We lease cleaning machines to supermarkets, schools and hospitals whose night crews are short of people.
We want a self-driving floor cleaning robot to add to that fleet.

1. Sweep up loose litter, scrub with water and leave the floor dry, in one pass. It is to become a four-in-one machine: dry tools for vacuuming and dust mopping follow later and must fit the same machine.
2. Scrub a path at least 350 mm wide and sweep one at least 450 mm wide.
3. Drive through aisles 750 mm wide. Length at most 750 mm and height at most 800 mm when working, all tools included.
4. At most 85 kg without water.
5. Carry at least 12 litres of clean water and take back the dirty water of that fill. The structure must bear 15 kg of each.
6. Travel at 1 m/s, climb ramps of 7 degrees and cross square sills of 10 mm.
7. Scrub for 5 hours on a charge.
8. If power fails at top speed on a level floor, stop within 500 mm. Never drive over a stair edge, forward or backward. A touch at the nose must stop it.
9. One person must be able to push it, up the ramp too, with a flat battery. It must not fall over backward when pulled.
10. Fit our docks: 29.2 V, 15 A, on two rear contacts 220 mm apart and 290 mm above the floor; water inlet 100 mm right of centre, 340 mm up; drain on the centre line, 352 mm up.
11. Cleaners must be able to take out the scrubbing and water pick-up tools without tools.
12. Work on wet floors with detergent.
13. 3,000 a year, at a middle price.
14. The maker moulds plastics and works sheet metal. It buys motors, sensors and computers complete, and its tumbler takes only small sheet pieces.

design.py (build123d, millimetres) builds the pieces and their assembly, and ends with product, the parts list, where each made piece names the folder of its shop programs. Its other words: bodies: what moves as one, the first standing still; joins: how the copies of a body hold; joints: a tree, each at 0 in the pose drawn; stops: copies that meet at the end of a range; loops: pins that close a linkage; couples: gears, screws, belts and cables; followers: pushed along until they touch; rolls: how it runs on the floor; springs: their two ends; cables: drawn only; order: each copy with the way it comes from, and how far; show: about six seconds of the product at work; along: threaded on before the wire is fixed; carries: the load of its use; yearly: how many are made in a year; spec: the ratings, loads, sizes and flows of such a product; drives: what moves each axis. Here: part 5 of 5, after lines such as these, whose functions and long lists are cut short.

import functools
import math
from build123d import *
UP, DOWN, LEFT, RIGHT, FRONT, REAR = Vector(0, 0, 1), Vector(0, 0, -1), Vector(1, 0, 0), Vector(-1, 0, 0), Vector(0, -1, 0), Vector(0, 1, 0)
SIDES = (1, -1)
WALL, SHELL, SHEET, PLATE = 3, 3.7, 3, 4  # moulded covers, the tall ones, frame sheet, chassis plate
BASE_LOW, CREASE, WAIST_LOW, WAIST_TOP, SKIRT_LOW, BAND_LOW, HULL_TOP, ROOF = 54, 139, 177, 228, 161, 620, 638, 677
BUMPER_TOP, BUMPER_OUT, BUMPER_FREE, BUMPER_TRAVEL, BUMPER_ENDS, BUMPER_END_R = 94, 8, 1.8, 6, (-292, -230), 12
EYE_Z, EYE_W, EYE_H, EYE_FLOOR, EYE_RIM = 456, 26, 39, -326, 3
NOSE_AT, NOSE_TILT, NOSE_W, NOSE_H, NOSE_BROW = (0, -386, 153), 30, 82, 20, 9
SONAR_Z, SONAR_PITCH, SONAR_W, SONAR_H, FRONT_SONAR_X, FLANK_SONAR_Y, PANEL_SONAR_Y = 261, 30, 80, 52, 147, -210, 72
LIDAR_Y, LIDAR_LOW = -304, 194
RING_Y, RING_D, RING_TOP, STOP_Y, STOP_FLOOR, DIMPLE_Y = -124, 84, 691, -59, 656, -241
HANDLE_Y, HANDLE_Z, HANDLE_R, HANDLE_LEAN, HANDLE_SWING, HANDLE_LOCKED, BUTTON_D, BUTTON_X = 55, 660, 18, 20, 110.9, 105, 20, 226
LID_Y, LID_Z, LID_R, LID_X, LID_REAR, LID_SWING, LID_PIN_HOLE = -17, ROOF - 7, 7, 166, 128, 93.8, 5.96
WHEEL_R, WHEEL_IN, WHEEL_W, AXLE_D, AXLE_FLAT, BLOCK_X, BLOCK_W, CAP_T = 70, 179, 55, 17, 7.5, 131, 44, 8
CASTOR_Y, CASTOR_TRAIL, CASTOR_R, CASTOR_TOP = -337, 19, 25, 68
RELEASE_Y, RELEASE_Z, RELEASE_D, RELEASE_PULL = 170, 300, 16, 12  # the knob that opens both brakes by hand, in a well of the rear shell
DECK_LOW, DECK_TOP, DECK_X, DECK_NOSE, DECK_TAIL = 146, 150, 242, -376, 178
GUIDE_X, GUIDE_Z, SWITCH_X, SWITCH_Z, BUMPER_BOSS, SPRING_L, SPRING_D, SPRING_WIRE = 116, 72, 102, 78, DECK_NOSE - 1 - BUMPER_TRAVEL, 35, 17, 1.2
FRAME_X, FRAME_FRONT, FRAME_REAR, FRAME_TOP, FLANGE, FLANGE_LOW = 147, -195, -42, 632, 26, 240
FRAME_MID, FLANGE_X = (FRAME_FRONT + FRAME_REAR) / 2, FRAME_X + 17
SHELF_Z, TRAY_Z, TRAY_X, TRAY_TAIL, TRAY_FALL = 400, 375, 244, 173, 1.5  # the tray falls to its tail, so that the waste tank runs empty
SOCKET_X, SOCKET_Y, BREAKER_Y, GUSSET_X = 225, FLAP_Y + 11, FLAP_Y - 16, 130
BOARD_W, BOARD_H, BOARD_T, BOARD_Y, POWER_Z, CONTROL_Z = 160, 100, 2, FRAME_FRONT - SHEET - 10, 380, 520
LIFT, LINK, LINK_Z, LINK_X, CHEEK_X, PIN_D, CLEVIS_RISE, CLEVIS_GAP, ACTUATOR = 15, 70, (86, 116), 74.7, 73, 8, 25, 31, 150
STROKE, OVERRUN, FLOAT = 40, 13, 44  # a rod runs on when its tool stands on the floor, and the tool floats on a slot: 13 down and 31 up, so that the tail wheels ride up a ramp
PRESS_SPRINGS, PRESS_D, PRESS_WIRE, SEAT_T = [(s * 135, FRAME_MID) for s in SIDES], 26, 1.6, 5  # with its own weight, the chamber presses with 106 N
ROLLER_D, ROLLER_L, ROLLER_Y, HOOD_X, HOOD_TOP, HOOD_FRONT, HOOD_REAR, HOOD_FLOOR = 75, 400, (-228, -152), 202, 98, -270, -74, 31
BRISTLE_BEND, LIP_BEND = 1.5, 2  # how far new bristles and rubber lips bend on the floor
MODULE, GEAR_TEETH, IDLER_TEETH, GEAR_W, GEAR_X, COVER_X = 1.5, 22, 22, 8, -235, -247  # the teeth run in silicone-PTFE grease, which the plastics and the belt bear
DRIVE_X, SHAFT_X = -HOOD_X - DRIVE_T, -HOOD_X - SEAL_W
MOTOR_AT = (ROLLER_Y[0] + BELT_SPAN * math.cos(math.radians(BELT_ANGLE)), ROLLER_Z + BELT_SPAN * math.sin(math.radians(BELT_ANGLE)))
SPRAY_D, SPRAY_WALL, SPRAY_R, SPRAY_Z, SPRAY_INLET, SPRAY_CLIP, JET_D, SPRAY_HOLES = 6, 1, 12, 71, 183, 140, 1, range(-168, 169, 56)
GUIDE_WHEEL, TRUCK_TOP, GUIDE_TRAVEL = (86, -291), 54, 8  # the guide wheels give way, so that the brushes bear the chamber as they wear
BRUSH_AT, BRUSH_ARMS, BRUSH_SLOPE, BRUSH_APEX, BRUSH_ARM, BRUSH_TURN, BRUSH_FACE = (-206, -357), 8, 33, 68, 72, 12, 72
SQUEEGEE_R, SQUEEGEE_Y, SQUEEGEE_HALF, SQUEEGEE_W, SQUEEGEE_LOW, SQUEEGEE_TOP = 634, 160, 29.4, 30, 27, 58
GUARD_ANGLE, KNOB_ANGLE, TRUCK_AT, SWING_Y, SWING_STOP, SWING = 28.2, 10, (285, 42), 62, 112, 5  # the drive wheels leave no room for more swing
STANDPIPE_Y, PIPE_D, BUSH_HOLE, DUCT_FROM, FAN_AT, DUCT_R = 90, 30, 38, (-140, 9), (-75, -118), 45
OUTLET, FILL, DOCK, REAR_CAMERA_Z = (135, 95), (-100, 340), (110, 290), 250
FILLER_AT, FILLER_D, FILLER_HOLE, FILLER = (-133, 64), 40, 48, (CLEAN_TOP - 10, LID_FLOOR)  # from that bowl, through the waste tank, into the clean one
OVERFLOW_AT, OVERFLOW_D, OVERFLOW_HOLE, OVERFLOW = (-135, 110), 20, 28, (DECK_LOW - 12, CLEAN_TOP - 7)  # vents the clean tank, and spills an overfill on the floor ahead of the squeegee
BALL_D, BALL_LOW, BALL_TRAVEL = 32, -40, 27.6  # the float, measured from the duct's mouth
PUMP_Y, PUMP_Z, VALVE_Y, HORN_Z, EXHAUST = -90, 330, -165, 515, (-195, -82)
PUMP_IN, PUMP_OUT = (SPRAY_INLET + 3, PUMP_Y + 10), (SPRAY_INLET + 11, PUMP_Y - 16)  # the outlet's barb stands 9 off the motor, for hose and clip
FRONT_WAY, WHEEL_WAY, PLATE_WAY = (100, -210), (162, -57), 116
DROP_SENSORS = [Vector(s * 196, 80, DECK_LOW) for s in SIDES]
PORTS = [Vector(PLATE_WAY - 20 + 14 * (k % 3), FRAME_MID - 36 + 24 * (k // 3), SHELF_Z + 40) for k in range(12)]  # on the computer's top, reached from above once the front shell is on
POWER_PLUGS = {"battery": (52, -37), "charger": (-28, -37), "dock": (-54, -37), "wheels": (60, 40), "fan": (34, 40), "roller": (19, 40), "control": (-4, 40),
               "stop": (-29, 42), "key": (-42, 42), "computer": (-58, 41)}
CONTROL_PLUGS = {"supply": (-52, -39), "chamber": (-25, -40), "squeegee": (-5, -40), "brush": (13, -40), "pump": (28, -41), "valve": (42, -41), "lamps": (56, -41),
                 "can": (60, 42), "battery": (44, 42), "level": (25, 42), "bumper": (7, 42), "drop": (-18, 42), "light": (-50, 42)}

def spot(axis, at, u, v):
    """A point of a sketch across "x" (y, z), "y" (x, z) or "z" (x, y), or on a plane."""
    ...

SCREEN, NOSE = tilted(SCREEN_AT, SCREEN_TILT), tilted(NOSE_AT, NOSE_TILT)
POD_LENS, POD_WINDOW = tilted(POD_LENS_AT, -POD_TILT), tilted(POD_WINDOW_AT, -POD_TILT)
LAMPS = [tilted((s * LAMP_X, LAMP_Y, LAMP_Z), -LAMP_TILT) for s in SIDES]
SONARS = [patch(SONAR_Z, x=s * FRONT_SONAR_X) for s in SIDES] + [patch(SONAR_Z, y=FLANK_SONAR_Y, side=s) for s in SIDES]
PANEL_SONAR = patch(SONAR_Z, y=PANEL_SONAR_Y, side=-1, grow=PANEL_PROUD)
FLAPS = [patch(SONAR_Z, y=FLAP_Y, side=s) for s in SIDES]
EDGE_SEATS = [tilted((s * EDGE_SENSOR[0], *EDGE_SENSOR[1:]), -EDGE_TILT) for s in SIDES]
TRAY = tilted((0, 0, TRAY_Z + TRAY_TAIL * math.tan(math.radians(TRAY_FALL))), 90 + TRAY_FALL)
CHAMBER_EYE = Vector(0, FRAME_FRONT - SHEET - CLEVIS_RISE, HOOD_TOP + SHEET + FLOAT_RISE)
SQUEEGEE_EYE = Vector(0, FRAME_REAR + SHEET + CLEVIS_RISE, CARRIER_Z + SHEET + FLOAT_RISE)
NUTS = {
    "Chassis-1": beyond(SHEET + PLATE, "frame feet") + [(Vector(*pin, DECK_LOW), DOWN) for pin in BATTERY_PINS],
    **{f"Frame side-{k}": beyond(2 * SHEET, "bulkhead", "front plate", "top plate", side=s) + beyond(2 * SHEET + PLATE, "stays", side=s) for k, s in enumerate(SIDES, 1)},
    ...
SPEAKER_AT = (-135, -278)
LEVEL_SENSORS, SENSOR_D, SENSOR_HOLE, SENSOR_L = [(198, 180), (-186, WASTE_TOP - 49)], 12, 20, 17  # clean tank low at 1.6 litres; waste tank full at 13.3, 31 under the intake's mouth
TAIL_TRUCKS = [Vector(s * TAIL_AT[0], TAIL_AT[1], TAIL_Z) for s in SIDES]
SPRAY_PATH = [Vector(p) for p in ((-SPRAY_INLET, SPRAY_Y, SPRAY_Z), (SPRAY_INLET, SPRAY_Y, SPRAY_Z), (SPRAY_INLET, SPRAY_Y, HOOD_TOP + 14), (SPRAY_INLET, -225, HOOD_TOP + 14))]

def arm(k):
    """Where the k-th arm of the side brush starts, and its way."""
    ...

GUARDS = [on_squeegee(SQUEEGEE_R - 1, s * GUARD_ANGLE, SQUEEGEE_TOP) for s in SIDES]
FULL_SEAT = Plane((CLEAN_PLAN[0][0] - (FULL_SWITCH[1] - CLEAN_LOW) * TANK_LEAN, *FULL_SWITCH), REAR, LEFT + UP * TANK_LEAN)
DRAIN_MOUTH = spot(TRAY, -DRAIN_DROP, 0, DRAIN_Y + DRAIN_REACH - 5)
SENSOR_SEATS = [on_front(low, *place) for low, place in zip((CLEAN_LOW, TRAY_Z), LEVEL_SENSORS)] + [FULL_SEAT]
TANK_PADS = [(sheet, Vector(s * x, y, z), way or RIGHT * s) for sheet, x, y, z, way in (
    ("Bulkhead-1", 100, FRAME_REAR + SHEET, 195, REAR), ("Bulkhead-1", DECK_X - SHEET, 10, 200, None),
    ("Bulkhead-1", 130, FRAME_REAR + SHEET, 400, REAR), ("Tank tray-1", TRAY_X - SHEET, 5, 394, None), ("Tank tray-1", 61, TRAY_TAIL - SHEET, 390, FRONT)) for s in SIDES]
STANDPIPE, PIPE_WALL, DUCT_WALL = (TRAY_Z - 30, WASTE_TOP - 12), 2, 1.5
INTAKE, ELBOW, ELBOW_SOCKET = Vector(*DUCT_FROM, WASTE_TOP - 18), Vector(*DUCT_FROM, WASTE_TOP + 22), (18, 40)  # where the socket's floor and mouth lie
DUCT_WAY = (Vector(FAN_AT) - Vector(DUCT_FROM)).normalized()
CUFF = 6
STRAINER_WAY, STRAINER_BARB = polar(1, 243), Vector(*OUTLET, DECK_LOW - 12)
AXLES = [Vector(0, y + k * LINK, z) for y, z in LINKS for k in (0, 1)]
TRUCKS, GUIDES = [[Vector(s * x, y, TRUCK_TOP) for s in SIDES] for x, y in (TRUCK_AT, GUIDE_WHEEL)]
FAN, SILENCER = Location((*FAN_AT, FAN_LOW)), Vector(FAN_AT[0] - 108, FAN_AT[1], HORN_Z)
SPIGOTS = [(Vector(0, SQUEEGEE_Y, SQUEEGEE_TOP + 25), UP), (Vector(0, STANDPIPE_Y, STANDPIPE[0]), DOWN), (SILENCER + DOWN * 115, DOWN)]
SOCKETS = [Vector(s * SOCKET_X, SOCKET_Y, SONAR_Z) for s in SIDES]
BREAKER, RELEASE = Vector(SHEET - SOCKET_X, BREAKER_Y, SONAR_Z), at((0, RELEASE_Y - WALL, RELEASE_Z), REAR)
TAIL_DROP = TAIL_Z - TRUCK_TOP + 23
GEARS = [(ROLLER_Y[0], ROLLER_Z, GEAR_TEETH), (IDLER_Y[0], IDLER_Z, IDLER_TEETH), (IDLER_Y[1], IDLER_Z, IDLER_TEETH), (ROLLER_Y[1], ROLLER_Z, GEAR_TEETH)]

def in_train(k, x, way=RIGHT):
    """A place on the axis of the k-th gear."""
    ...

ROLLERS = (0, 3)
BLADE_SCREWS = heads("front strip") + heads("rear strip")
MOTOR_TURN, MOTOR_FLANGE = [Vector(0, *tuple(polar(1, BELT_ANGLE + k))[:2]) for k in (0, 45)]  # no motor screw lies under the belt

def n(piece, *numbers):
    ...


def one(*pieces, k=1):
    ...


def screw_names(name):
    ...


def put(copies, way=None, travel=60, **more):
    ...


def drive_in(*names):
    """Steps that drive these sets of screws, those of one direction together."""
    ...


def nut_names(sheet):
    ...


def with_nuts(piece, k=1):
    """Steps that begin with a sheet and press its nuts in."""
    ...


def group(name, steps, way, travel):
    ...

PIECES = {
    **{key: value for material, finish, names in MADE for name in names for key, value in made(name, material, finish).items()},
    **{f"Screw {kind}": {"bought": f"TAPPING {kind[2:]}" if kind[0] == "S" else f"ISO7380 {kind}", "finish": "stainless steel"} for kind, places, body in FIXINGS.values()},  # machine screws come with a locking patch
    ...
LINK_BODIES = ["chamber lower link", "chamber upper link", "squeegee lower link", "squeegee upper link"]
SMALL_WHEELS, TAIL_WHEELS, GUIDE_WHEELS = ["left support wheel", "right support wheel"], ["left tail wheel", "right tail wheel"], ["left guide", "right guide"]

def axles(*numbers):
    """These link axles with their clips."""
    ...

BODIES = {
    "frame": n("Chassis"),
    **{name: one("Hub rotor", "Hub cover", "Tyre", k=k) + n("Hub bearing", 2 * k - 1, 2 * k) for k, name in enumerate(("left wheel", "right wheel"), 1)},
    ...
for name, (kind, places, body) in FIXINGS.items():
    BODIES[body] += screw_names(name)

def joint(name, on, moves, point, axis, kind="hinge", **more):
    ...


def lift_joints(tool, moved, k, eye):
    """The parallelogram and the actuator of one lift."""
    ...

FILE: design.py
JOINTS = [
    *[joint(name, "frame", name, (s * WHEEL_IN, 0, WHEEL_R), LEFT) for name, s in (("left wheel", 1), ("right wheel", -1))],
    joint("castor swivel", "frame", "castor", (0, CASTOR_Y, CASTOR_TOP - 10), UP),
    joint("castor wheels", "castor", "castor wheels", (0, CASTOR_Y + CASTOR_TRAIL, CASTOR_R), LEFT),
    joint("bumper", "frame", "bumper", (GUIDE_X, DECK_NOSE, GUIDE_Z), REAR, "slide", range=[0, BUMPER_TRAVEL]),
    *[joint(name, "frame", name, (s * SWITCH_X, DECK_NOSE - 22, SWITCH_Z), REAR, "slide", range=[0, BUMPER_TRAVEL]) for name, s in (("left switch", 1), ("right switch", -1))],
    joint("side brush", "frame", "side brush", (*BRUSH_AT, BRUSH_FACE), UP),
    *lift_joints("chamber", "chamber", 0, CHAMBER_EYE),
    *[joint(name, "chamber", name, (DRIVE_X, y, z), LEFT) for name, (y, z, count) in zip(("front roller", "front idler", "rear idler", "rear roller"), GEARS)],
    joint("roller motor", "chamber", "roller motor", (-HOOD_X, *MOTOR_AT), LEFT),
    *lift_joints("squeegee", "carrier", 1, SQUEEGEE_EYE),
    joint("squeegee swing", "carrier", "squeegee", (0, SWING_Y, SQUEEGEE_TOP), UP, range=[-SWING, SWING]),
    *[joint(name, "squeegee", name, p + DOWN * 23, LEFT) for name, p in zip(SMALL_WHEELS, TRUCKS)],
    *[joint(name, "squeegee", name, p + DOWN * TAIL_DROP, LEFT) for name, p in zip(TAIL_WHEELS, TAIL_TRUCKS)],
    *[joint(f"{name} fork", "chamber", f"{name} fork", p, UP, "slide", range=[0, GUIDE_TRAVEL]) for name, p in zip(GUIDE_WHEELS, GUIDES)],
    *[joint(f"{name} wheel", f"{name} fork", f"{name} wheel", p + DOWN * 23, LEFT) for name, p in zip(GUIDE_WHEELS, GUIDES)],
    joint("float", "frame", "float", INTAKE + UP * BALL_LOW, UP, "slide", range=[0, BALL_TRAVEL], holds_by="load"),
    *[joint(name, "squeegee", name, p, UP) for name, p in zip(("left guard roller", "right guard roller"), GUARDS)],
    joint("fan", "frame", "impeller", (*FAN_AT, HORN_Z - 30), UP),
    joint("handle", "frame", "handle", (0, HANDLE_Y, HANDLE_Z), RIGHT, range=[0, HANDLE_SWING], holds_by=one("Lock button", "Lock spindle")),
    joint("lid", "frame", "lid", (0, LID_Y, LID_Z), LEFT, range=[0, LID_SWING], holds_by="hand"),
    joint("stop button", "frame", "stop button", (0, STOP_Y, STOP_FLOOR + 39), DOWN, "slide", range=[0, 5], holds_by=one("Stop head", "Stop button")),
    joint("brake release", "frame", "brake release", (0, RELEASE_Y, RELEASE_Z), REAR, "slide", range=[0, RELEASE_PULL], holds_by=one("Release rod", "Brake release")),
]


def joined(kind, *pairs_):
    return [[a, b, kind] for firsts, seconds in pairs_ for a, b in zip(firsts, seconds * len(firsts) if len(seconds) == 1 else seconds)]


JOINS = [
    *joined("press", (n("Link bush", *range(1, 17)), n("Link", *(k // 4 + 1 for k in range(16)))), (n("Guide bush", 1, 2), n("Chassis")), *((nut_names(sheet), [sheet]) for sheet in NUTS),
            (n("Insert M5", 1, 2), n("Bumper")), (n("Insert M6", 1, 2, 3, 4) + n("Blade insert", *range(1, len(BLADE_SCREWS) + 1)), n("Squeegee body")),  # melted in hot, their knurls 0.3 deep in the plastic
            (n("Cross pin", 1, 2, 3, 4), n("Roller shaft", 1, 1, 2, 2)), (n("Outer ring 6900", 1, 2), n("Drive plate")), (n("Outer ring 6900", 3, 4), n("Idler cap", 1, 2)),
            (n("Inner ring 6900", 1, 2), n("Roller shaft", 1, 2)), (n("Outer ring 688", 1, 2), n("Gear cover")),
            (n("Idler pin", 1, 2), n("Drive plate")), (n("Lid pin", 1, 2), n("Top cover")), (n("Button cap", 1, 2), n("Lock button", 1, 2)),
            (n("Tank bush", 1, 2), n("Waste tank")), (n("Standpipe"), n("Tank bush")), (n("Tank bush", 2) + n("Fan duct"), n("Duct elbow")), (n("Tank bush", 3), n("Fan duct")), (n("Tank bush", 3) + n("Silencer"), n("Fan")),
            (n("Cable grommet", 1, 2, 3) + n("Large cable grommet", 1, 2), n("Chassis")), (n("Shaft seal", 1, 2), n("Drive plate")), (n("Idler bush", 1, 2), n("Idler gear", 1, 2)),
            (n("Filler seal"), n("Clean tank")), (n("Filler seal", 2, 3), n("Waste tank")), (n("Filler seal", 4), n("Top cover")), (n("Filler seal", 1, 2, 3, 4) + n("Filler cap"), n("Filler pipe")),
            (one("Overflow pipe", "Clean tank"), n("Overflow seal")), (n("Spray cap"), n("Spray bar")), (n("End seal", 1, 2), n("Squeegee body")),
            (n("Sensor seal", 1, 3), n("Clean tank")), (n("Sensor seal", 2), n("Waste tank")), (n("Level sensor", 1, 2, 3), n("Sensor seal", 1, 2, 3)),
            (one("Strainer", "Clean tank"), n("Strainer seal")), (n("Air filter"), n("Float cage")), (one("Float cage", "Duct elbow"), n("Float seat")), (n("Grommet", 1, 2, 3), n("Left panel")), (n("Grommet", 4, 5, 6), n("Right panel"))),
    *joined("snap", (n("Flap", 1, 2), n("Front shell")), (n("Circlip", 1, 2), n("Idler cap", 1, 2)), (n("Grommet", 1, 3, 4, 6), n("Bulkhead")), (n("Grommet", 2, 5), n("Tank tray"))),
    # Windows, mat, pads, hatch gasket and light strip have adhesive tape
    *joined("glue", (n("Display"), n("Bezel")), (n("Lamp", 1, 2) + n("Face camera"), n("Front shell")), (one("Depth camera", "Colour camera"), n("Camera pod")),
            (n("Colour camera", 2), n("Rear shell")), (n("Nose camera"), n("Base cover")), (n("Top camera"), n("Top cover")), (n("Speaker"), n("Waist cover")),
            (n("Light strip"), n("Light band")), (n("Magnet", 1, 2), n("Roller door")), (n("Tank mat"), n("Chassis")), (n("Hatch gasket"), n("Hatch cover")),
            *((n("Tank pad", k), [pad[0]]) for k, pad in enumerate(TANK_PADS, 1)), (n("Thin tank pad", 1, 2), n("Chassis")), (n("Battery pad", 1, 2), n("Shelf")),
            (n("Tuft", *range(1, BRUSH_ARMS + 1)), n("Brush hub")), (n("Lamp lens", 1, 2), n("Lamp", 1, 2))),
    # The fittings and caps are spin-welded, the meshes heat-welded, the nuts tacked, the gussets and ribs fillet-welded
    *joined("weld", (n("Fill coupling"), n("Clean tank")), (n("Drain valve") + n("Tank boss", 1, 2), n("Waste tank")), (n("Handle nut", 1, 2), one("Left stay", "Right stay")), (n("Bumper gusset", 1, 2) + n("Deck rib", 1, 2), n("Chassis")),
            (n("Drive cap", 1, 2), n("Roller brush", 1, 2)), (n("Idler cap", 1, 2), n("Roller brush", 1, 2)), (one("Trash mesh", "Filter mesh"), one("Trash box", "Filter box"))),
    *joined("clamp", (n("Hose cuff", 1, 2, 3), one("Squeegee body", "Standpipe", "Silencer")), (n("Spray clip", 1, 2), n("Spray bar"))),
    *joined("magnet", (n("Magnet", 1, 2), n("Chassis"))),
    *joined("rests", (n("Clean tank"), n("Tank mat")), (n("Waste tank"), n("Tank tray")), (n("Filter box"), n("Waste tank")), (n("Trash box"), n("Hood"))),
]


def link_steps(k):
    bushes = [put(n("Link bush", 4 * k - 3 + j, 4 * k - 1 + j), RIGHT * s, 10) for j, s in enumerate(SIDES)]
    return group(f"link {k}", [put(n("Link", k))] + bushes, UP, 90)


def axle_steps(*numbers):
    return [put(n("Link axle", *numbers), LEFT, 170)] + [put(axles(k)[1:], UP, 9) for k in numbers]


def pin_steps(k):
    return [put(n("Clevis pin", k), RIGHT, 43), put(n("Pin clip", k), DOWN, 10)]


def truck_steps(k):
    return [put(one("Wheel fork", "Small wheel", k=k), DOWN, 20), put(n("Fork nut", k), UP, 12)]


def pad_steps(*numbers):
    return [put(n("Tank pad", k), TANK_PADS[k - 1][2], 5) for k in numbers]


def sonar_steps(k, plate, plane):
    return [put(plate, plane.z_dir, 20), put(n("Ultrasonic pair", k), -plane.z_dir, 20), *drive_in(f"sonar {k}")]


def bearing(size, k, way):
    return put(one(f"Inner ring {size}", f"Outer ring {size}", k=k), way, 12)


def shaft_steps(k):
    across = Plane(in_train(ROLLERS[k - 1], 0)).x_dir
    return [bearing(6900, k, RIGHT), put(n("Roller shaft", k), LEFT, 60), put(n("Shaft seal", k), LEFT, 30), put(n("Cross pin", 2 * k - 1), across, 20)], put(n("Cross pin", 2 * k), across, 16)


def roller_steps(k):
    return group(f"roller {k}", [put(n("Roller brush", k)), put(n("Drive cap", k), RIGHT, 25), put(n("Idler cap", k), LEFT, 25), bearing(6900, k + 2, LEFT), put(n("Circlip", k), LEFT, 6)], LEFT, 420)


DRIVE_STEPS = [
    put(n("Drive plate")), *shaft_steps(1)[0], *shaft_steps(2)[0], put(one("Roller motor", "Roller motor shaft"), LEFT, 35), put(n("Motor washer", 1, 2, 3, 4), RIGHT, 5), *drive_in("roller motor"),
    put(n("Roller pulley"), RIGHT, 45), put(n("Set screw M4"), REAR, 8), put(n("Motor pulley"), RIGHT, 25), put(n("Set screw M4", 2), MOTOR_TURN, 8),
    put(n("Belt"), in_place="wound"),  # endless: it is laid in the small pulley and slid over the flangeless large one, and the motor is then drawn back
    shaft_steps(1)[1], shaft_steps(2)[1], put(n("Idler pin", 1, 2), RIGHT, 12), put(n("Idler spacer", 1, 2), RIGHT, 45), put(n("Roller gear", 1, 2), RIGHT, 25),
    *(step for k in (1, 2) for step in group(f"idler {k}", [put(n("Idler gear", k)), put(n("Idler bush", k), RIGHT, 18)], RIGHT, 30)), put(n("Cover gasket"), RIGHT, 50),
    # The teeth of all four gears are greased before the cover goes on
    *group("gear cover", [put(n("Gear cover")), bearing(688, 1, LEFT), bearing(688, 2, LEFT)], RIGHT, 50), *drive_in("gear cover"),
]
CHAMBER_STEPS = [
    *with_nuts("Hood"), *group("spray bar", [put(n("Spray bar")), put(n("Spray clip", 1), RIGHT, 340), put(n("Spray clip", 2), RIGHT, 60), put(n("Spray cap"), RIGHT, 10)], FRONT, 70), *drive_in("spray bar"),
    *(put(one("Guide sleeve", "Guide fork", "Guide wheel", k=k), DOWN, 20) for k in (1, 2)), put(n("Guide nut", 1, 2), UP, 12), put(n("Spring seat", 3, 4), UP, 10), *drive_in("lower seats"),
    *group("chamber bracket", with_nuts("Chamber bracket"), UP, 60), *drive_in("chamber bracket"), put(n("Floating clevis"), UP), *drive_in("chamber clevis"), put(one("Actuator", "Actuator rod"), UP, 30), *pin_steps(1),
    *link_steps(1), *axle_steps(2), *link_steps(2), *axle_steps(4),
    *group("castor", [*with_nuts("Castor bracket"), put(one("Castor plate", "Castor fork", "Castor wheels"), DOWN, 20), *drive_in("castor")], FRONT, 90), *axle_steps(1, 3),
    *group("roller drive", DRIVE_STEPS, RIGHT, 110), *drive_in("drive plate"), *roller_steps(1), *roller_steps(2),
    {"group": "trash box", "steps": [put(n("Trash box")), put(n("Trash mesh"), UP, 62)]}, put(["@trash box"], path=[UP * 2, LEFT * 415]),
    *group("latch plate", [put(n("Latch plate")), put(n("Stub", 1, 2), RIGHT, 10), *drive_in("stubs"), put(n("Skirt"), LEFT, 10), put(n("Skirt strip"), LEFT, 10), *drive_in("skirt")], LEFT, 30),
    put(n("Thumb screw", 1, 2), LEFT, 12), put(n("Chamber spring", 1, 2), UP, 10),
]
CARRIER_STEPS = [
    *with_nuts("Carrier"), put(n("Slide pad"), DOWN, 10), put(n("Swing plate"), DOWN, 10), put(n("Swing screw", 1, 2), DOWN, 20), put(n("Swing nut", 1, 2), UP, 12),
    put(n("Floating clevis", 2), UP), *drive_in("squeegee clevis"), put(one("Actuator", "Actuator rod", k=2), UP, 30), *pin_steps(3),
    *link_steps(3), *axle_steps(6), *link_steps(4), *axle_steps(8), *group("lift bracket", with_nuts("Lift bracket"), UP, 80), *axle_steps(5, 7),
    *group("squeegee", [put(n("Squeegee body")), put(n("Insert M6", 1, 2, 3, 4), UP, 15), *(put(n("Blade insert", k), -way, 6) for k, (point, way) in enumerate(BLADE_SCREWS, 1)),
                        put(n("Front blade"), FRONT, 20), put(n("Front strip"), DOWN, 30), *drive_in("front strip"),
                        put(n("Rear blade"), REAR, 20), put(n("Rear strip"), REAR, 20), *drive_in("rear strip"),
                        put(n("End seal", 1, 2), DOWN, 40), *truck_steps(1), *truck_steps(2),
                        put(n("Guard roller", 1, 2), UP, 25), put(n("Guard screw", 1, 2), UP, 35), put(n("Hose cuff"), UP, 20)], DOWN, 45),
    *group("tail", [put(n("Tail plate")), *(put(one("Tail fork", "Tail wheel", k=k), DOWN, 20) for k in (1, 2)), put(n("Fork nut", 3, 4), UP, 12)], REAR, 60), put(n("Knob", 1, 2), UP, 19),
]
RELEASE_STEPS = [put(one("Brake release", "Release rod"), FRONT, 25), put(n("Release nut"), REAR, 30), put(n("Release knob"), REAR, 20)]
SHELL_STEPS = [
    put(n("Front shell")), *(step for k, p in enumerate(SONARS, 1) for step in sonar_steps(k, n("Sensor plate", k), p)),
    *(put(one("Lamp", "Lamp lens", k=k), p.z_dir, 15) for k, p in enumerate(LAMPS, 1)), put(n("Face camera"), FRONT),
    *group("pod", [put(n("Camera pod")), put(n("Depth camera"), POD_WINDOW.z_dir, 40), put(n("Colour camera"), POD_LENS.z_dir, 30)], FRONT, 50), *drive_in("pod"),
    *group("screen", [put(n("Bezel")), put(n("Display"), SCREEN.z_dir, 20)], SCREEN.z_dir, 40), *drive_in("bezel"),
]
ORDER = [
    *with_nuts("Chassis"), put(n("Bumper gusset", 1, 2), (0, 1, -1), 20), put(n("Deck rib", 1, 2), UP, 10), put(n("Drop sensor", 1, 2), DOWN, 10), *drive_in("drop sensors"), put(n("Battery pin", 1, 2, 3, 4), UP, 10), put(n("Thin tank pad", 1, 2), FRONT, 5),
    put(n("Cable grommet", 1, 2, 3) + n("Large cable grommet", 1, 2), DOWN, 10), put(n("Spring seat", 1, 2), DOWN, 10), *drive_in("upper seats"),
    put(n("Axle block", 1, 2), DOWN, 40), *drive_in("axle blocks"),
    *(put(one("Hub axle", "Hub stator", "Hub brake", "Hub rotor", "Hub cover", "Tyre", k=k) + n("Hub bearing", 2 * k - 1, 2 * k), DOWN, 60) for k in (1, 2)), put(n("Axle cap", 1, 2), DOWN, 20), *drive_in("axle caps"),
    put(n("Guide bush", 1, 2), FRONT, 15), put(n("Guide spacer", 1, 2), REAR, 8), put(n("Bumper spring", 1, 2), FRONT, 15),
    *group("bumper", [put(n("Bumper")), put(n("Insert M5", 1, 2), REAR, 12)], FRONT, 200), put(n("Guide screw", 1, 2), REAR, 30), *(put(one("Bumper switch", "Switch plunger", k=k), REAR, 50) for k in (1, 2)),
    *group("brush chamber", CHAMBER_STEPS, DOWN, 275), *drive_in("castor bracket"),
    *group("rear tool", CARRIER_STEPS, DOWN, 295), *drive_in("lift bracket"),
    *group("side brush", [*with_nuts("Brush bracket"), put(one("Brush motor", "Brush motor shaft"), UP, 25), *drive_in("brush motor"),
                          *group("brush", [put(n("Brush hub")), *(put(n("Tuft", k + 1), arm(k)[1].rotate(Axis.Z, BRUSH_TURN), 12) for k in range(BRUSH_ARMS))], DOWN, 20), *drive_in("brush hub")], DOWN, 110),
    *drive_in("brush bracket"),
    *group("base", [put(n("Base cover")), put(n("Nose camera"), FRONT, 50)], UP, 260),
    *group("waist", [put(n("Waist cover")), put(n("Lidar"), UP, 45), *drive_in("lidar"), put(n("Speaker"), UP, 10),
                     put(n("Edge sensor", 1, 2), EDGE_SEATS[0].z_dir, 34), put(n("Nut M12", 1, 2), -EDGE_SEATS[0].z_dir, 30)], UP, 130), *drive_in("base cover"),
    *(step for k in (1, 2) for step in group(f"frame side {k}", with_nuts("Frame side", k), UP, 150)), *(put(screw_names("frame feet")[k::2], path=[UP * 90, LEFT * 140 * s]) for k, s in enumerate(SIDES)),
    put(one("Pump", "Water valve", "Wheel driver"), LEFT, 40), *drive_in("pump", "valve", "wheel driver"),
    *group("bulkhead", [*with_nuts("Bulkhead"), put(n("Clevis", 2), REAR, 20), *drive_in("squeegee actuator"),
                        put(n("Grommet", 1, 3), LEFT, 10), put(n("Grommet", 4, 6), RIGHT, 10), *pad_steps(1, 2, 3, 4)], UP, 500), *drive_in("bulkhead"), *pin_steps(4),
    put(n("Tank mat"), UP, 500), *group("clean tank", [put(n("Clean tank")), put(n("Fill coupling"), REAR, 20), put(n("Strainer seal"), DOWN, 10), put(n("Filler seal"), UP, 12),
                                                        put(n("Sensor seal"), SENSOR_SEATS[0].z_dir, 12), put(n("Sensor seal", 3), FULL_SEAT.z_dir, 12), put(n("Overflow seal"), DOWN, 10), put(n("Overflow pipe"), DOWN, 210)], UP, 500),
    put(n("Level sensor", 3), FULL_SEAT.z_dir, 35),
    put(n("Strainer"), DOWN, 20), *drive_in("strainer"), put(n("Level sensor"), path=[SENSOR_SEATS[0].z_dir * 30, UP * 72, LEFT * 100]),
    *(step for k, (name, s) in enumerate(zip(("Key switch", "Charging socket"), SIDES), 1)
      for step in group(name.lower(), [put(n("Socket bracket", k)), put(n(name), LEFT * s, 40), put(n("Panel nut", k), RIGHT * s, 32)], LEFT * s, 60)), *drive_in("socket brackets"),
    put(n("Breaker"), path=[LEFT * 23, UP * 60]), put(n("Nut M12", 3), RIGHT, 18),
    {"group": "tray", "steps": [*with_nuts("Tank tray"), put(n("Grommet", 2), LEFT, 10), put(n("Grommet", 5), RIGHT, 10), *pad_steps(7, 8, 9, 10)]},
    put(["@tray"], path=[UP * 30, REAR * 260]), *drive_in("tray"), *pad_steps(5, 6),
    *group("waste tank", [put(n("Waste tank")), put(n("Tank bush", 1), -TRAY.z_dir, 12), put(n("Tank bush", 2), UP, 12), put(n("Standpipe"), DOWN, 240), put(n("Hose cuff", 2), DOWN, 20),
                          put(n("Drain valve"), -TRAY.z_dir, 10), put(n("Tank boss", 1, 2), UP, 12), put(n("Filler seal", 2), -TRAY.z_dir, 12), put(n("Filler seal", 3), UP, 12),
                          put(n("Sensor seal", 2), SENSOR_SEATS[1].z_dir, 12)], UP, 300),
    put(n("Filler pipe"), UP, 270), put(n("Level sensor", 2), SENSOR_SEATS[1].z_dir, 35),
    *group("boards", [*with_nuts("Front plate"), put(n("Clevis"), FRONT, 20), *drive_in("chamber actuator"), put(n("Standoff", *range(1, 9)), FRONT, 10),
                      put(one("Power board", "Control board"), FRONT, 20), *drive_in("power board", "control board")], UP, 400), *drive_in("front plate"), *pin_steps(2),
    put(n("Top plate"), UP, 50), *drive_in("top plate"),
    *(step for k, (name, s) in enumerate(zip(("Left stay", "Right stay"), SIDES), 1) for step in group(name.lower(), [put(n(name)), put(n("Handle nut", k), RIGHT * s, 8)], UP, 30)), *drive_in("stays"),
    # The battery goes into the finished frame, and comes out again once top cover, duct and shelf are off
    put(n("Battery"), UP, 530),
    *group("shelf", [*with_nuts("Shelf"), put(n("Computer"), UP, 20), *drive_in("computer"), *group("fan", [put(one("Fan", "Impeller")), put(n("Fan mount", 1, 2, 3), DOWN, 12), put(n("Tank bush", 3), UP, 12)], UP, 20),
                     put(n("Mount nut", 1, 2, 3), DOWN, 12), put(n("Battery pad", 1, 2), DOWN, 10)], UP, 330), *drive_in("left of shelf", "right of shelf"),
    put(n("Silencer"), RIGHT, 40), put(n("Hose cuff", 3), DOWN, 20), *group("duct", [put(n("Duct elbow")), put(n("Fan duct"), DUCT_WAY, 25)], UP, 110),
    {"group": "float", "steps": [put(one("Float cage", "Float seat", "Float ball")), put(n("Air filter"), DOWN, 65)]}, put(["@float"], path=[DOWN * 12, LEFT * 60, (140, 39, 0), UP * 125]),
    *group("filter box", [put(n("Filter box")), put(n("Filter mesh"), UP, 165)], UP, 190), *group("hatch", [put(n("Hatch cover")), put(n("Hatch gasket"), DOWN, 10)], UP, 60), put(n("Thumb screw", 3, 4), UP, 12),
    *group("rear", [put(n("Rear shell")), put(n("Colour camera", 2), REAR, 30), put(n("Dock plate", 1, 2), REAR, 25), *drive_in("dock plates"),
                    *(put(n(name, 1, 2, 3, 4), FRONT, 12) for name in ("Dock sleeve", "Dock terminal", "Dock nut")), *RELEASE_STEPS], REAR, 100), *drive_in("rear shell"),
    *group("light", [put(n("Light band")), put(n("Light strip"), FRONT, 30)], REAR, 100), *drive_in("light band"),
    *group("top", [put(n("Top cover")), put(n("Top camera"), UP, 25), put(one("Stop button", "Stop head"), UP, 70), put(n("Stop nut"), DOWN, 50), put(n("Filler seal", 4), UP, 12)], UP, 90),
    put(n("Filler cap"), UP, 15), put(n("Lid"), UP, 25), put(n("Lid pin", 1), LEFT, 40), put(n("Lid pin", 2), RIGHT, 40),
    # The front shell is the service cover of boards and fuses: it slides in under the top cover, and its four screws lie open when the handle is raised
    *group("front", SHELL_STEPS, FRONT, 480), *drive_in("top cover"),
    *group("handle", [put(n("Handle")), put(n("Handle arm", 1, 2), DOWN, 35), *drive_in("handle arms")], UP, 60),
    *(step for k, s in enumerate(SIDES, 1) for step in (put(one("Lock spindle", "Lock button", k=k), LEFT * s, 55), put(n("Handle screw", k), LEFT * s, 60), put(n("Button cap", k), LEFT * s, 5))),
    put(n("Left panel"), LEFT, 130), *group("right panel", [put(n("Right panel")), *sonar_steps(5, n("Panel sensor plate"), PANEL_SONAR)], RIGHT, 130),
    *(put(n("Flap", k), p.z_dir, 12) for k, p in enumerate(FLAPS, 1)),
    *group("door", [put(n("Roller door")), put(n("Magnet", 1, 2), RIGHT, 10)], LEFT, 40),
]


def lead(d, *corners, finish="black rubber", start="frame", end="frame", bend=3.4):
    """A cable or hose along straight runs, its corners rounded to so many diameters."""
    points = [Vector(c) for c in corners]
    runs = [b - a for a, b in zip(points, points[1:])]
    backs = [0] + [bend * d * math.tan(math.radians(a.get_angle(b)) / 2) for a, b in zip(runs, runs[1:])] + [0]
    through = []
    for a, b, run, first, last in zip(points, points[1:], runs, backs, backs[1:]):
        way, share = run.normalized(), min(1, run.length / max(first + last, 1))
        ends = [a + way * first * share, b - way * last * share]
        through += [["frame", p, way] for p in ends[: 1 + ((ends[1] - ends[0]).length > 2)]]
    through[0][0], through[-1] = start, [end, points[-1], runs[-1].normalized()]
    return {"d": d, "finish": finish, "through": through}


def plug(board_z, place, lane):
    """The last two corners of a lead that goes into a board's plug from a lane in front of it."""
    return (place[0], lane, board_z + place[1]), (place[0], BOARD_Y - 8, board_z + place[1])


def power(name, lane, aside=0):
    return plug(POWER_Z, (POWER_PLUGS[name][0] + aside, POWER_PLUGS[name][1]), lane)


def control(name, lane, aside=0):
    return plug(CONTROL_Z, (CONTROL_PLUGS[name][0] + aside, CONTROL_PLUGS[name][1]), lane)

def port(k, lane):
    """From a lane in front of the boards, through the upper window, and down into the computer's k-th socket."""
    x, y, top = PORTS[k]
    z = 490 + 14 * (k // 3)
    return (x, lane, z), (x, y, z), (x, y, top)


def riser(side, dx, dy, low, top):
    """Two corners: up through one of the chassis' front holes."""
    return [(side * (FRONT_WAY[0] + dx), FRONT_WAY[1] + dy, z) for z in (low, top)]


def sonar_back(plane, across, out=15):
    return [spot(plane, -19 - k, across, 0) for k in (0, out)]


HOSE, TUBE, ORANGE, BLUE = "grey rubber", "#cfe3ee plastic", "#d9631e rubber", "#2d5aa6 rubber"
RELEASE_FOOT = Vector(0, RELEASE_Y - WALL - 16, RELEASE_Z - 12)
SPIGOT_ENDS = [point + way * CUFF for point, way in SPIGOTS]
HOSES = [  # the small ones go on over their barbs and are clipped
    # Wire-spiral PU stretch hose, 300 long when free: it is folded to 266 with the squeegee raised and to 290 at the end of its float, so it never pulls the lips off the floor
    lead(34, SPIGOT_ENDS[0], (0, SQUEEGEE_Y, 175), (0, STANDPIPE_Y, 295), SPIGOT_ENDS[1], finish=HOSE, start="squeegee"),
    lead(34, SPIGOT_ENDS[2], (SILENCER.X, SILENCER.Y, 366), (*EXHAUST, 290), (*EXHAUST, DECK_LOW + 1), finish=HOSE),
    lead(9, STRAINER_BARB + STRAINER_WAY * 32, STRAINER_BARB + STRAINER_WAY * 44, (115, PUMP_IN[1], 130), (*PUMP_IN, 115), (*PUMP_IN, PUMP_Z - 54), finish=TUBE),
    lead(9, (*PUMP_OUT, PUMP_Z - 10), (*PUMP_OUT, 388), (SPRAY_INLET, VALVE_Y, 388), (SPRAY_INLET, VALVE_Y, PUMP_Z + 24), finish=TUBE),
    lead(9, (SPRAY_INLET, VALVE_Y, PUMP_Z - 24), (SPRAY_INLET, VALVE_Y, 290), (212, -152, 255), (SPRAY_INLET, VALVE_Y, 215), (SPRAY_INLET, VALVE_Y, 195),
         (SPRAY_INLET, VALVE_Y, SPRAY_PATH[-1].Z), SPRAY_PATH[-1], finish=TUBE, end="chamber"),
]
SUPPLY_LEADS = [
    lead(6, (92, FRAME_MID - 55, 362), (PLATE_WAY + 8, FRAME_MID - 55, 362), (PLATE_WAY + 8, -252, 362), *power("battery", -252, -3.6)),
    lead(6, (48, FRAME_MID - 55, 362), (-PLATE_WAY - 8, FRAME_MID - 55, 362), (-PLATE_WAY - 8, -224, 362), (-187, -224, 340), BREAKER + (35, 0, 75), BREAKER + (35, 0, 16), finish=ORANGE),
    lead(6, BREAKER + (23, 0, 16), BREAKER + (23, 0, 62), (-199, -248, 324), (0, -268, 330), *power("battery", -268, 3.6), finish=ORANGE),
    lead(6, SOCKETS[1] + LEFT * 32, (-166, SOCKET_Y, SONAR_Z), (-166, -160, 280), (-195, -185, 300), (-195, -240, 310), *power("charger", -254), finish=ORANGE),
    *(lead(4, (s * (DOCK[0] - 16), 175, DOCK[1] - 4), (s * (DOCK[0] - 6), 178, 250), (s * (DOCK[0] - 6), 178, 138), *riser(s, 4, 7, 138, 300), (s * 96, -238, 320), *power("dock", -238, s * 3.6), finish=ORANGE) for s in SIDES),
    lead(7, (166, -140, 465), (166, -140, 435), (194, -172, POWER_Z + 50), (194, -244, POWER_Z + 60), *power("wheels", -244), finish=ORANGE),
    lead(6, (-100, -166, 430), (-PLATE_WAY, -195, 430), (-PLATE_WAY, -256, 436), *power("fan", -256), finish=ORANGE),
    lead(5, (-112, MOTOR_AT[0] + 24, MOTOR_AT[1] + 10), *riser(-1, 6, -3, 128, 305), (-110, -266, 330), (-90, -266, 400), *power("roller", -266), finish=ORANGE, start="chamber"),
    lead(7, *power("control", -240)[::-1], *control("supply", -240), finish=ORANGE),
    lead(4, *power("computer", -276)[::-1], *port(4, -276), finish=ORANGE),
    lead(3, SOCKETS[0] + RIGHT * 32, (172, SOCKET_Y, SONAR_Z), (166, -150, 275), (166, -178, 290), (196, -184, 300), (196, -232, 320), (120, -284, 400), *power("key", -284)),
    lead(4, (0, STOP_Y, STOP_FLOOR - 44), (0, STOP_Y, 590), (100, -170, 570), (100, -250, 570), (-20, -250, 520), *power("stop", -250)),
    lead(3, RELEASE_FOOT + (-10, 4, 0), RELEASE_FOOT + (-10, 4, -25), (-27, 158, 235), (-27, 150, 138), (-90, 140, 138), *riser(-1, 0, -3, 138, 400), (-70, -244, 440), *power("stop", -244, -3)),
]
BRAKE_CABLES = [lead(4, RELEASE_FOOT + LEFT * 24 * s, RELEASE_FOOT + (24 * s, 0, -38), (s * 24, 122, 200), (s * 24, 122, 131), (s * 97, 122, 131), (s * 97, 3, WHEEL_R), (s * BLOCK_X, 3, WHEEL_R), bend=8) for s in SIDES]
MOTOR_LEADS = [
    *(lead(6, (s * BLOCK_X, -2, WHEEL_R), (s * 106, -2, WHEEL_R), (s * 106, WHEEL_WAY[1], 96 + 14 * (s < 0)), *([(0, WHEEL_WAY[1], 122)] if s < 0 else []), (WHEEL_WAY[0] + s * 4, WHEEL_WAY[1], 112 - 6 * s),
           (WHEEL_WAY[0] + s * 4, WHEEL_WAY[1], 390), (WHEEL_WAY[0] + s * 6, -95, 435), (WHEEL_WAY[0] + s * 6, -95, 465)) for s in SIDES),
    lead(4, CHAMBER_EYE + (-32, 0, ACTUATOR - 15), CHAMBER_EYE + (-32, 0, ACTUATOR + 15), (-32, -292, 325), *control("chamber", -292), start="chamber actuator"),
    lead(4, SQUEEGEE_EYE + (-32, 0, ACTUATOR - 98), SQUEEGEE_EYE + (-32, 0, ACTUATOR - 138), (-92, -80, 134), *riser(-1, -6, 5, 134, 450), (-90, -232, 470), *control("squeegee", -232), start="squeegee actuator"),
    lead(3, (*BRUSH_AT, BRUSH_FACE + 58), (*BRUSH_AT, 155), (-90, -250, 158), (-84, -226, 175), (-88, -226, 440), (-70, -260, 460), *control("brush", -260)),
    lead(3, (FRAME_X + 22, PUMP_Y, PUMP_Z + 14), (FRAME_X + 22, PUMP_Y, 400), (186, -180, 405), (186, -236, 470), *control("pump", -258)),
    lead(3, (SPRAY_INLET + 9, VALVE_Y, PUMP_Z), (206, VALVE_Y, PUMP_Z), (200, -236, 400), (150, -250, 470), *control("valve", -250)),
]
SIGNAL_LEADS = [
    lead(3, *control("can", -232)[::-1], *port(11, -232), finish=BLUE),
    lead(3, (166, FRAME_MID - 40, 520), (166, -178, 520), (186, -184, 520), (186, -222, 520), *port(8, -222), finish=BLUE),
    lead(3, spot(SENSOR_SEATS[0], SENSOR_L, 0, 0), (200, -70, 182), (202, -98, 190), (168, -122, 215), (166, -180, 226), (150, -198, 232), (150, -215, 260), (146, -240, 540), *control("level", -240, 2)),
    lead(3, spot(SENSOR_SEATS[1], SENSOR_L, 0, 0), (LEVEL_SENSORS[1][0], -246, LEVEL_SENSORS[1][1] + 8), *control("level", -246, -2)),
    lead(3, spot(FULL_SEAT, SENSOR_L - 6, -SENSOR_HOLE / 2, 0), (242, -55, 342), (218, -185, 385), (190, -232, 430), (150, -234, 546), *control("level", -234, 6)),
    lead(3, (80, FRAME_MID - 55, 369), (80, FRAME_MID - 55, 384), (100, -180, 384), (100, -226, 384), (86, -226, 540), *control("battery", -226), finish=BLUE),
    *(lead(2.5, spot(p, -30, 0, 0), spot(p, -44, 0, 0), (s * 178, -210, 300), (s * 140, -236, 520), *control("drop", -236, s * 2)) for p, s in zip(EDGE_SEATS, SIDES)),
    *(lead(2.5, (p.X, p.Y - 7, 141), (p.X, 52, 141), (s * 98, 52, 141), *riser(s, -1, 3, 137, 445), (s * 66, -244, 530), *control("drop", -244, s * 6)) for s, p in zip(SIDES, DROP_SENSORS)),
    *(lead(3, (s * SWITCH_X, DECK_NOSE + PLATE + 16, SWITCH_Z), (s * SWITCH_X, -335, SWITCH_Z), (s * 88, -325, 141), (s * 88, -250, 141), *riser(s, -6, -5, 136, 540), (s * 88, -254, 562), *control("bumper", -254, s * 2))
      for s in SIDES),
    *(lead(2.5, spot(p, -6, 0, 0), spot(p, -6, 0, 0) + REAR * 45, *control("lamps", -270, s)) for p, s in zip(LAMPS, SIDES)),
    lead(3, (195, 109, BAND_LOW + 6), (180, 90, 625), (165, -5, 625), (130, -26, 633), (130, -56, 633), (PLATE_WAY + 8, -170, 572), (PLATE_WAY + 8, -262, 572), *control("light", -262)),
    lead(5, spot(SCREEN, -9.5, 0, -15), (0, -288, 564), *port(10, -280), finish=BLUE),
    lead(3, (0, EYE_FLOOR + 16, EYE_Z), (0, -296, EYE_Z), *port(9, -290), finish=BLUE),
    lead(3, spot(POD_LENS, -20, 0, 0), spot(POD_LENS, -45, 0, 0), *port(0, -288), finish=BLUE),
    lead(3, spot(POD_WINDOW, -22, 0, 0), spot(POD_WINDOW, -40, 0, 0), (PLATE_WAY - 8, -282, 350), *port(1, -282), finish=BLUE),
    lead(3, (0, -362, NOSE_AT[2] + 2), (0, -335, 160), (56, -300, 160), (56, -226, 160), (56, -226, 200), (84, -226, 290), (PLATE_WAY, -270, 320), *port(2, -270), finish=BLUE),
    lead(3, (0, 173, REAR_CAMERA_Z), (0, 158, REAR_CAMERA_Z), (27, 158, 235), (27, 150, 138), (92, 140, 138), *riser(1, -6, 5, 138, 300), (PLATE_WAY + 12, -228, 330), *port(7, -228), finish=BLUE),
    lead(3, (0, RING_Y, RING_TOP - 21), (-5, RING_Y, SHELF_Z + 20), (11, RING_Y, SHELF_Z + 20), finish=BLUE),
    lead(4, (0, LIDAR_Y, WAIST_TOP + 18), (0, LIDAR_Y, 272), (PLATE_WAY + 8, -260, 290), *port(3, -260), finish=BLUE),
    lead(2.5, (*SPEAKER_AT, WAIST_TOP + 20), (*SPEAKER_AT, 290), (-60, -300, 410), *port(5, -298)),
    lead(3, *sonar_back(SONARS[0], 0), (140, -294, 400), *port(6, -294)),
    lead(3, *sonar_back(SONARS[0], 20), (184, -262, 285), *sonar_back(SONARS[2], -15)[::-1]),
    lead(3, *sonar_back(SONARS[0], -20), (60, -280, 256), (-60, -280, 256), *sonar_back(SONARS[1], 20)[::-1]),
    lead(3, *sonar_back(SONARS[1], -20), (-184, -262, 285), *sonar_back(SONARS[3], 15)[::-1]),
    lead(3, *sonar_back(SONARS[3], -15), (-215, -170, 300), (-247, -60, 305), (-247, 20, 300), spot(PANEL_SONAR, -15, 26, 0)),
]

product = {
    "name": "Four-in-one floor cleaning robot",
    "yearly": 3000,
    "pieces": PIECES,
    "bodies": BODIES,
    "joins": JOINS,
    "joints": JOINTS,
    # Each rod's pin lies in a slot, in which the tool floats when it stands on the floor
    "loops": [loop for k, (tool, moved, eye) in enumerate((("chamber", "chamber", CHAMBER_EYE), ("squeegee", "carrier", SQUEEGEE_EYE)))
              for loop in ({"between": [LINK_BODIES[2 * k + 1], moved], "at": AXLES[4 * k + 3], "axis": LEFT}, {"between": [f"{tool} rod", moved], "at": eye, "axis": LEFT})],
    "couples": [
        {"follows": "roller motor", "drive": "front roller", "between": one("Motor pulley", "Roller pulley"), "belt": "Belt-1"},
        {"follows": "front idler", "drive": "front roller", "ratio": -GEAR_TEETH / IDLER_TEETH, "between": one("Idler gear", "Roller gear")},
        {"follows": "rear idler", "drive": "front idler", "ratio": -1, "between": n("Idler gear", 2, 1)},
        {"follows": "rear roller", "drive": "rear idler", "ratio": -IDLER_TEETH / GEAR_TEETH, "between": one("Roller gear", "Idler gear", k=2)},
    ],
    "followers": [{"joint": name, "between": [f"Switch plunger-{k}", "Bumper-1"], "toward": -1} for k, name in enumerate(("left switch", "right switch"), 1)],
    "stops": [
        {"joint": "bumper", "at": 0, "between": one("Guide screw", "Guide spacer")},
        {"joint": "bumper", "at": BUMPER_TRAVEL, "between": one("Bumper", "Guide bush")},
        *({"joint": "squeegee swing", "at": s * SWING, "between": ["Swing plate-1", "Swing screw-2"]} for s in SIDES),
        *({"joint": "handle", "at": angle, "between": one("Handle", "Top cover")} for angle in (0, HANDLE_SWING)),
        *({"joint": "lid", "at": angle, "between": one("Lid", "Top cover")} for angle in (0, LID_SWING)),
    ],
    "springs": [{"copy": f"Bumper spring-{k}", "from": ["frame", (s * GUIDE_X, DECK_NOSE, GUIDE_Z)], "to": ["bumper", (s * GUIDE_X, DECK_NOSE - SPRING_L, GUIDE_Z)]} for k, s in enumerate(SIDES, 1)]
    + [{"copy": f"Chamber spring-{k}", "from": ["chamber", (*place, HOOD_TOP)], "to": ["frame", (*place, DECK_LOW)]} for k, place in enumerate(PRESS_SPRINGS, 1)],
    "drives": [
        *({"joint": name, "by": one("Hub stator", "Hub rotor", k=k), "rated": 6, "peak": 15, "speed": 990, "brake": True} for k, name in enumerate(("left wheel", "right wheel"), 1)),
        *({"joint": f"{tool} lift", "by": one("Actuator", "Actuator rod", k=k), "rated": 500, "peak": 500, "speed": 10, "brake": True} for k, tool in enumerate(("chamber", "squeegee"), 1)),
        {"joint": "front roller", "by": one("Roller motor", "Roller motor shaft"), "rated": 2.2, "peak": 3, "speed": 3400},  # 100 N on the bristles at a friction of 0.5 ask 1.95 with seals and gears
        {"joint": "side brush", "by": one("Brush motor", "Brush motor shaft"), "rated": 0.5, "peak": 1.2, "speed": 900},
        {"joint": "fan", "by": one("Fan", "Impeller"), "rated": 0.11, "peak": 0.16, "speed": 108000},
    ],
    "rolls": {"along": FRONT, "wheels": [["left wheel", "Tyre-1"], ["right wheel", "Tyre-2"], ["castor wheels", "Castor wheels-1"]]},
    # Rails: the battery gives 25.6 V and 40 A to the power board through the breaker under the right flap, which isolates it for service;
    # charger and dock plates feed it 29.2 V and 15 A through ideal diodes, so the plates are dead until docked.
    # The key switch turns on a 12 V 5 A converter for the computer, display and lidar, a 5 V 3 A one for the USB cameras and the ultrasonic chain, and the control board's logic, sensors and lights.
    # The stop button's first contact holds K1, its second K2 and K3, all behind the brake release's switch; the coils return through a switch on the control board, which closes again only on a reset at the screen.
    # K1 and K2 in series, 30 A: wheel driver, and from it both hub motors with their encoders and brakes, in one lead each. They close on a driver that 10 ohms have charged, and not at all if one is found welded.
    # When either drops, the brakes close. The knob at the rear opens them by two Bowden cables, with or without power, and keeps the drives off while it is pulled.
    # The driver holds the acceleration to 0.5 m/s2, a third of what lifts the castor with full tanks and the brushes down.
    # On a ramp, which a tilt sensor on the control board measures, the brushes are raised and it holds 0.2.
    # K3, 25 A: suction motor and roller motor (built-in drivers, speed and tacho lines in the same leads), and the control board's drivers behind a 5 A fuse.
    # Control board: current-limited bridges for both lifts, side brush and pump, transistors for valve and lamps, 12 V and data for the light strip, and inputs for lift positions, bumper switches,
    # three level sensors (a full clean tank lights the strip and sounds the speaker), edge and drop sensors, and the volts on battery, charger, dock, wheel rail and between K1 and K2. No two of its plugs are alike.
    # The computer's two CAN ports reach the wheel driver, and the control board with the battery's fuel gauge; the speaker hangs on the computer.
    "cables": HOSES + SUPPLY_LEADS + MOTOR_LEADS + SIGNAL_LEADS + BRAKE_CABLES,
    "order": ORDER,
    "show": [
        {"move": {"chamber lift": BRISTLE_BEND - LIFT, "squeegee lift": LIP_BEND - LIFT, "fan": 720}, "seconds": 1.2},
        {"move": {"roll": 500, "front roller": 1440, "side brush": 720, "fan": 2880, "squeegee swing": SWING / 2}, "seconds": 2.8, "steady": True},
        {"move": {"chamber lift": STROKE - LIFT - OVERRUN, "squeegee lift": STROKE - LIFT - OVERRUN, "squeegee swing": 0}, "seconds": 1},
        {"move": {"handle": HANDLE_LOCKED}, "seconds": 1},
    ],
    "carries": [{"on": n("Clean tank"), "newtons": 150}, {"on": n("Waste tank"), "newtons": 150}],
    "spec": {
        "size": [None, 629, 695], "grams": 75000, "volts": 25.6, "watts": 255, "run_hours": 5,  # 255 W is the mean draw when scrubbing
        "flows": [  # an overfill of the clean tank, and the dirty water from the standpipe to the drain
            {"of": "water", "in": (*FILLER_AT, FILLER[1] - 20), "out": (*OVERFLOW_AT, OVERFLOW[0] + 5), "bore": 15},
            {"of": "water", "in": (0, STANDPIPE_Y, STANDPIPE[0] + 5), "out": DRAIN_MOUTH, "bore": 15},
        ],
    },
}
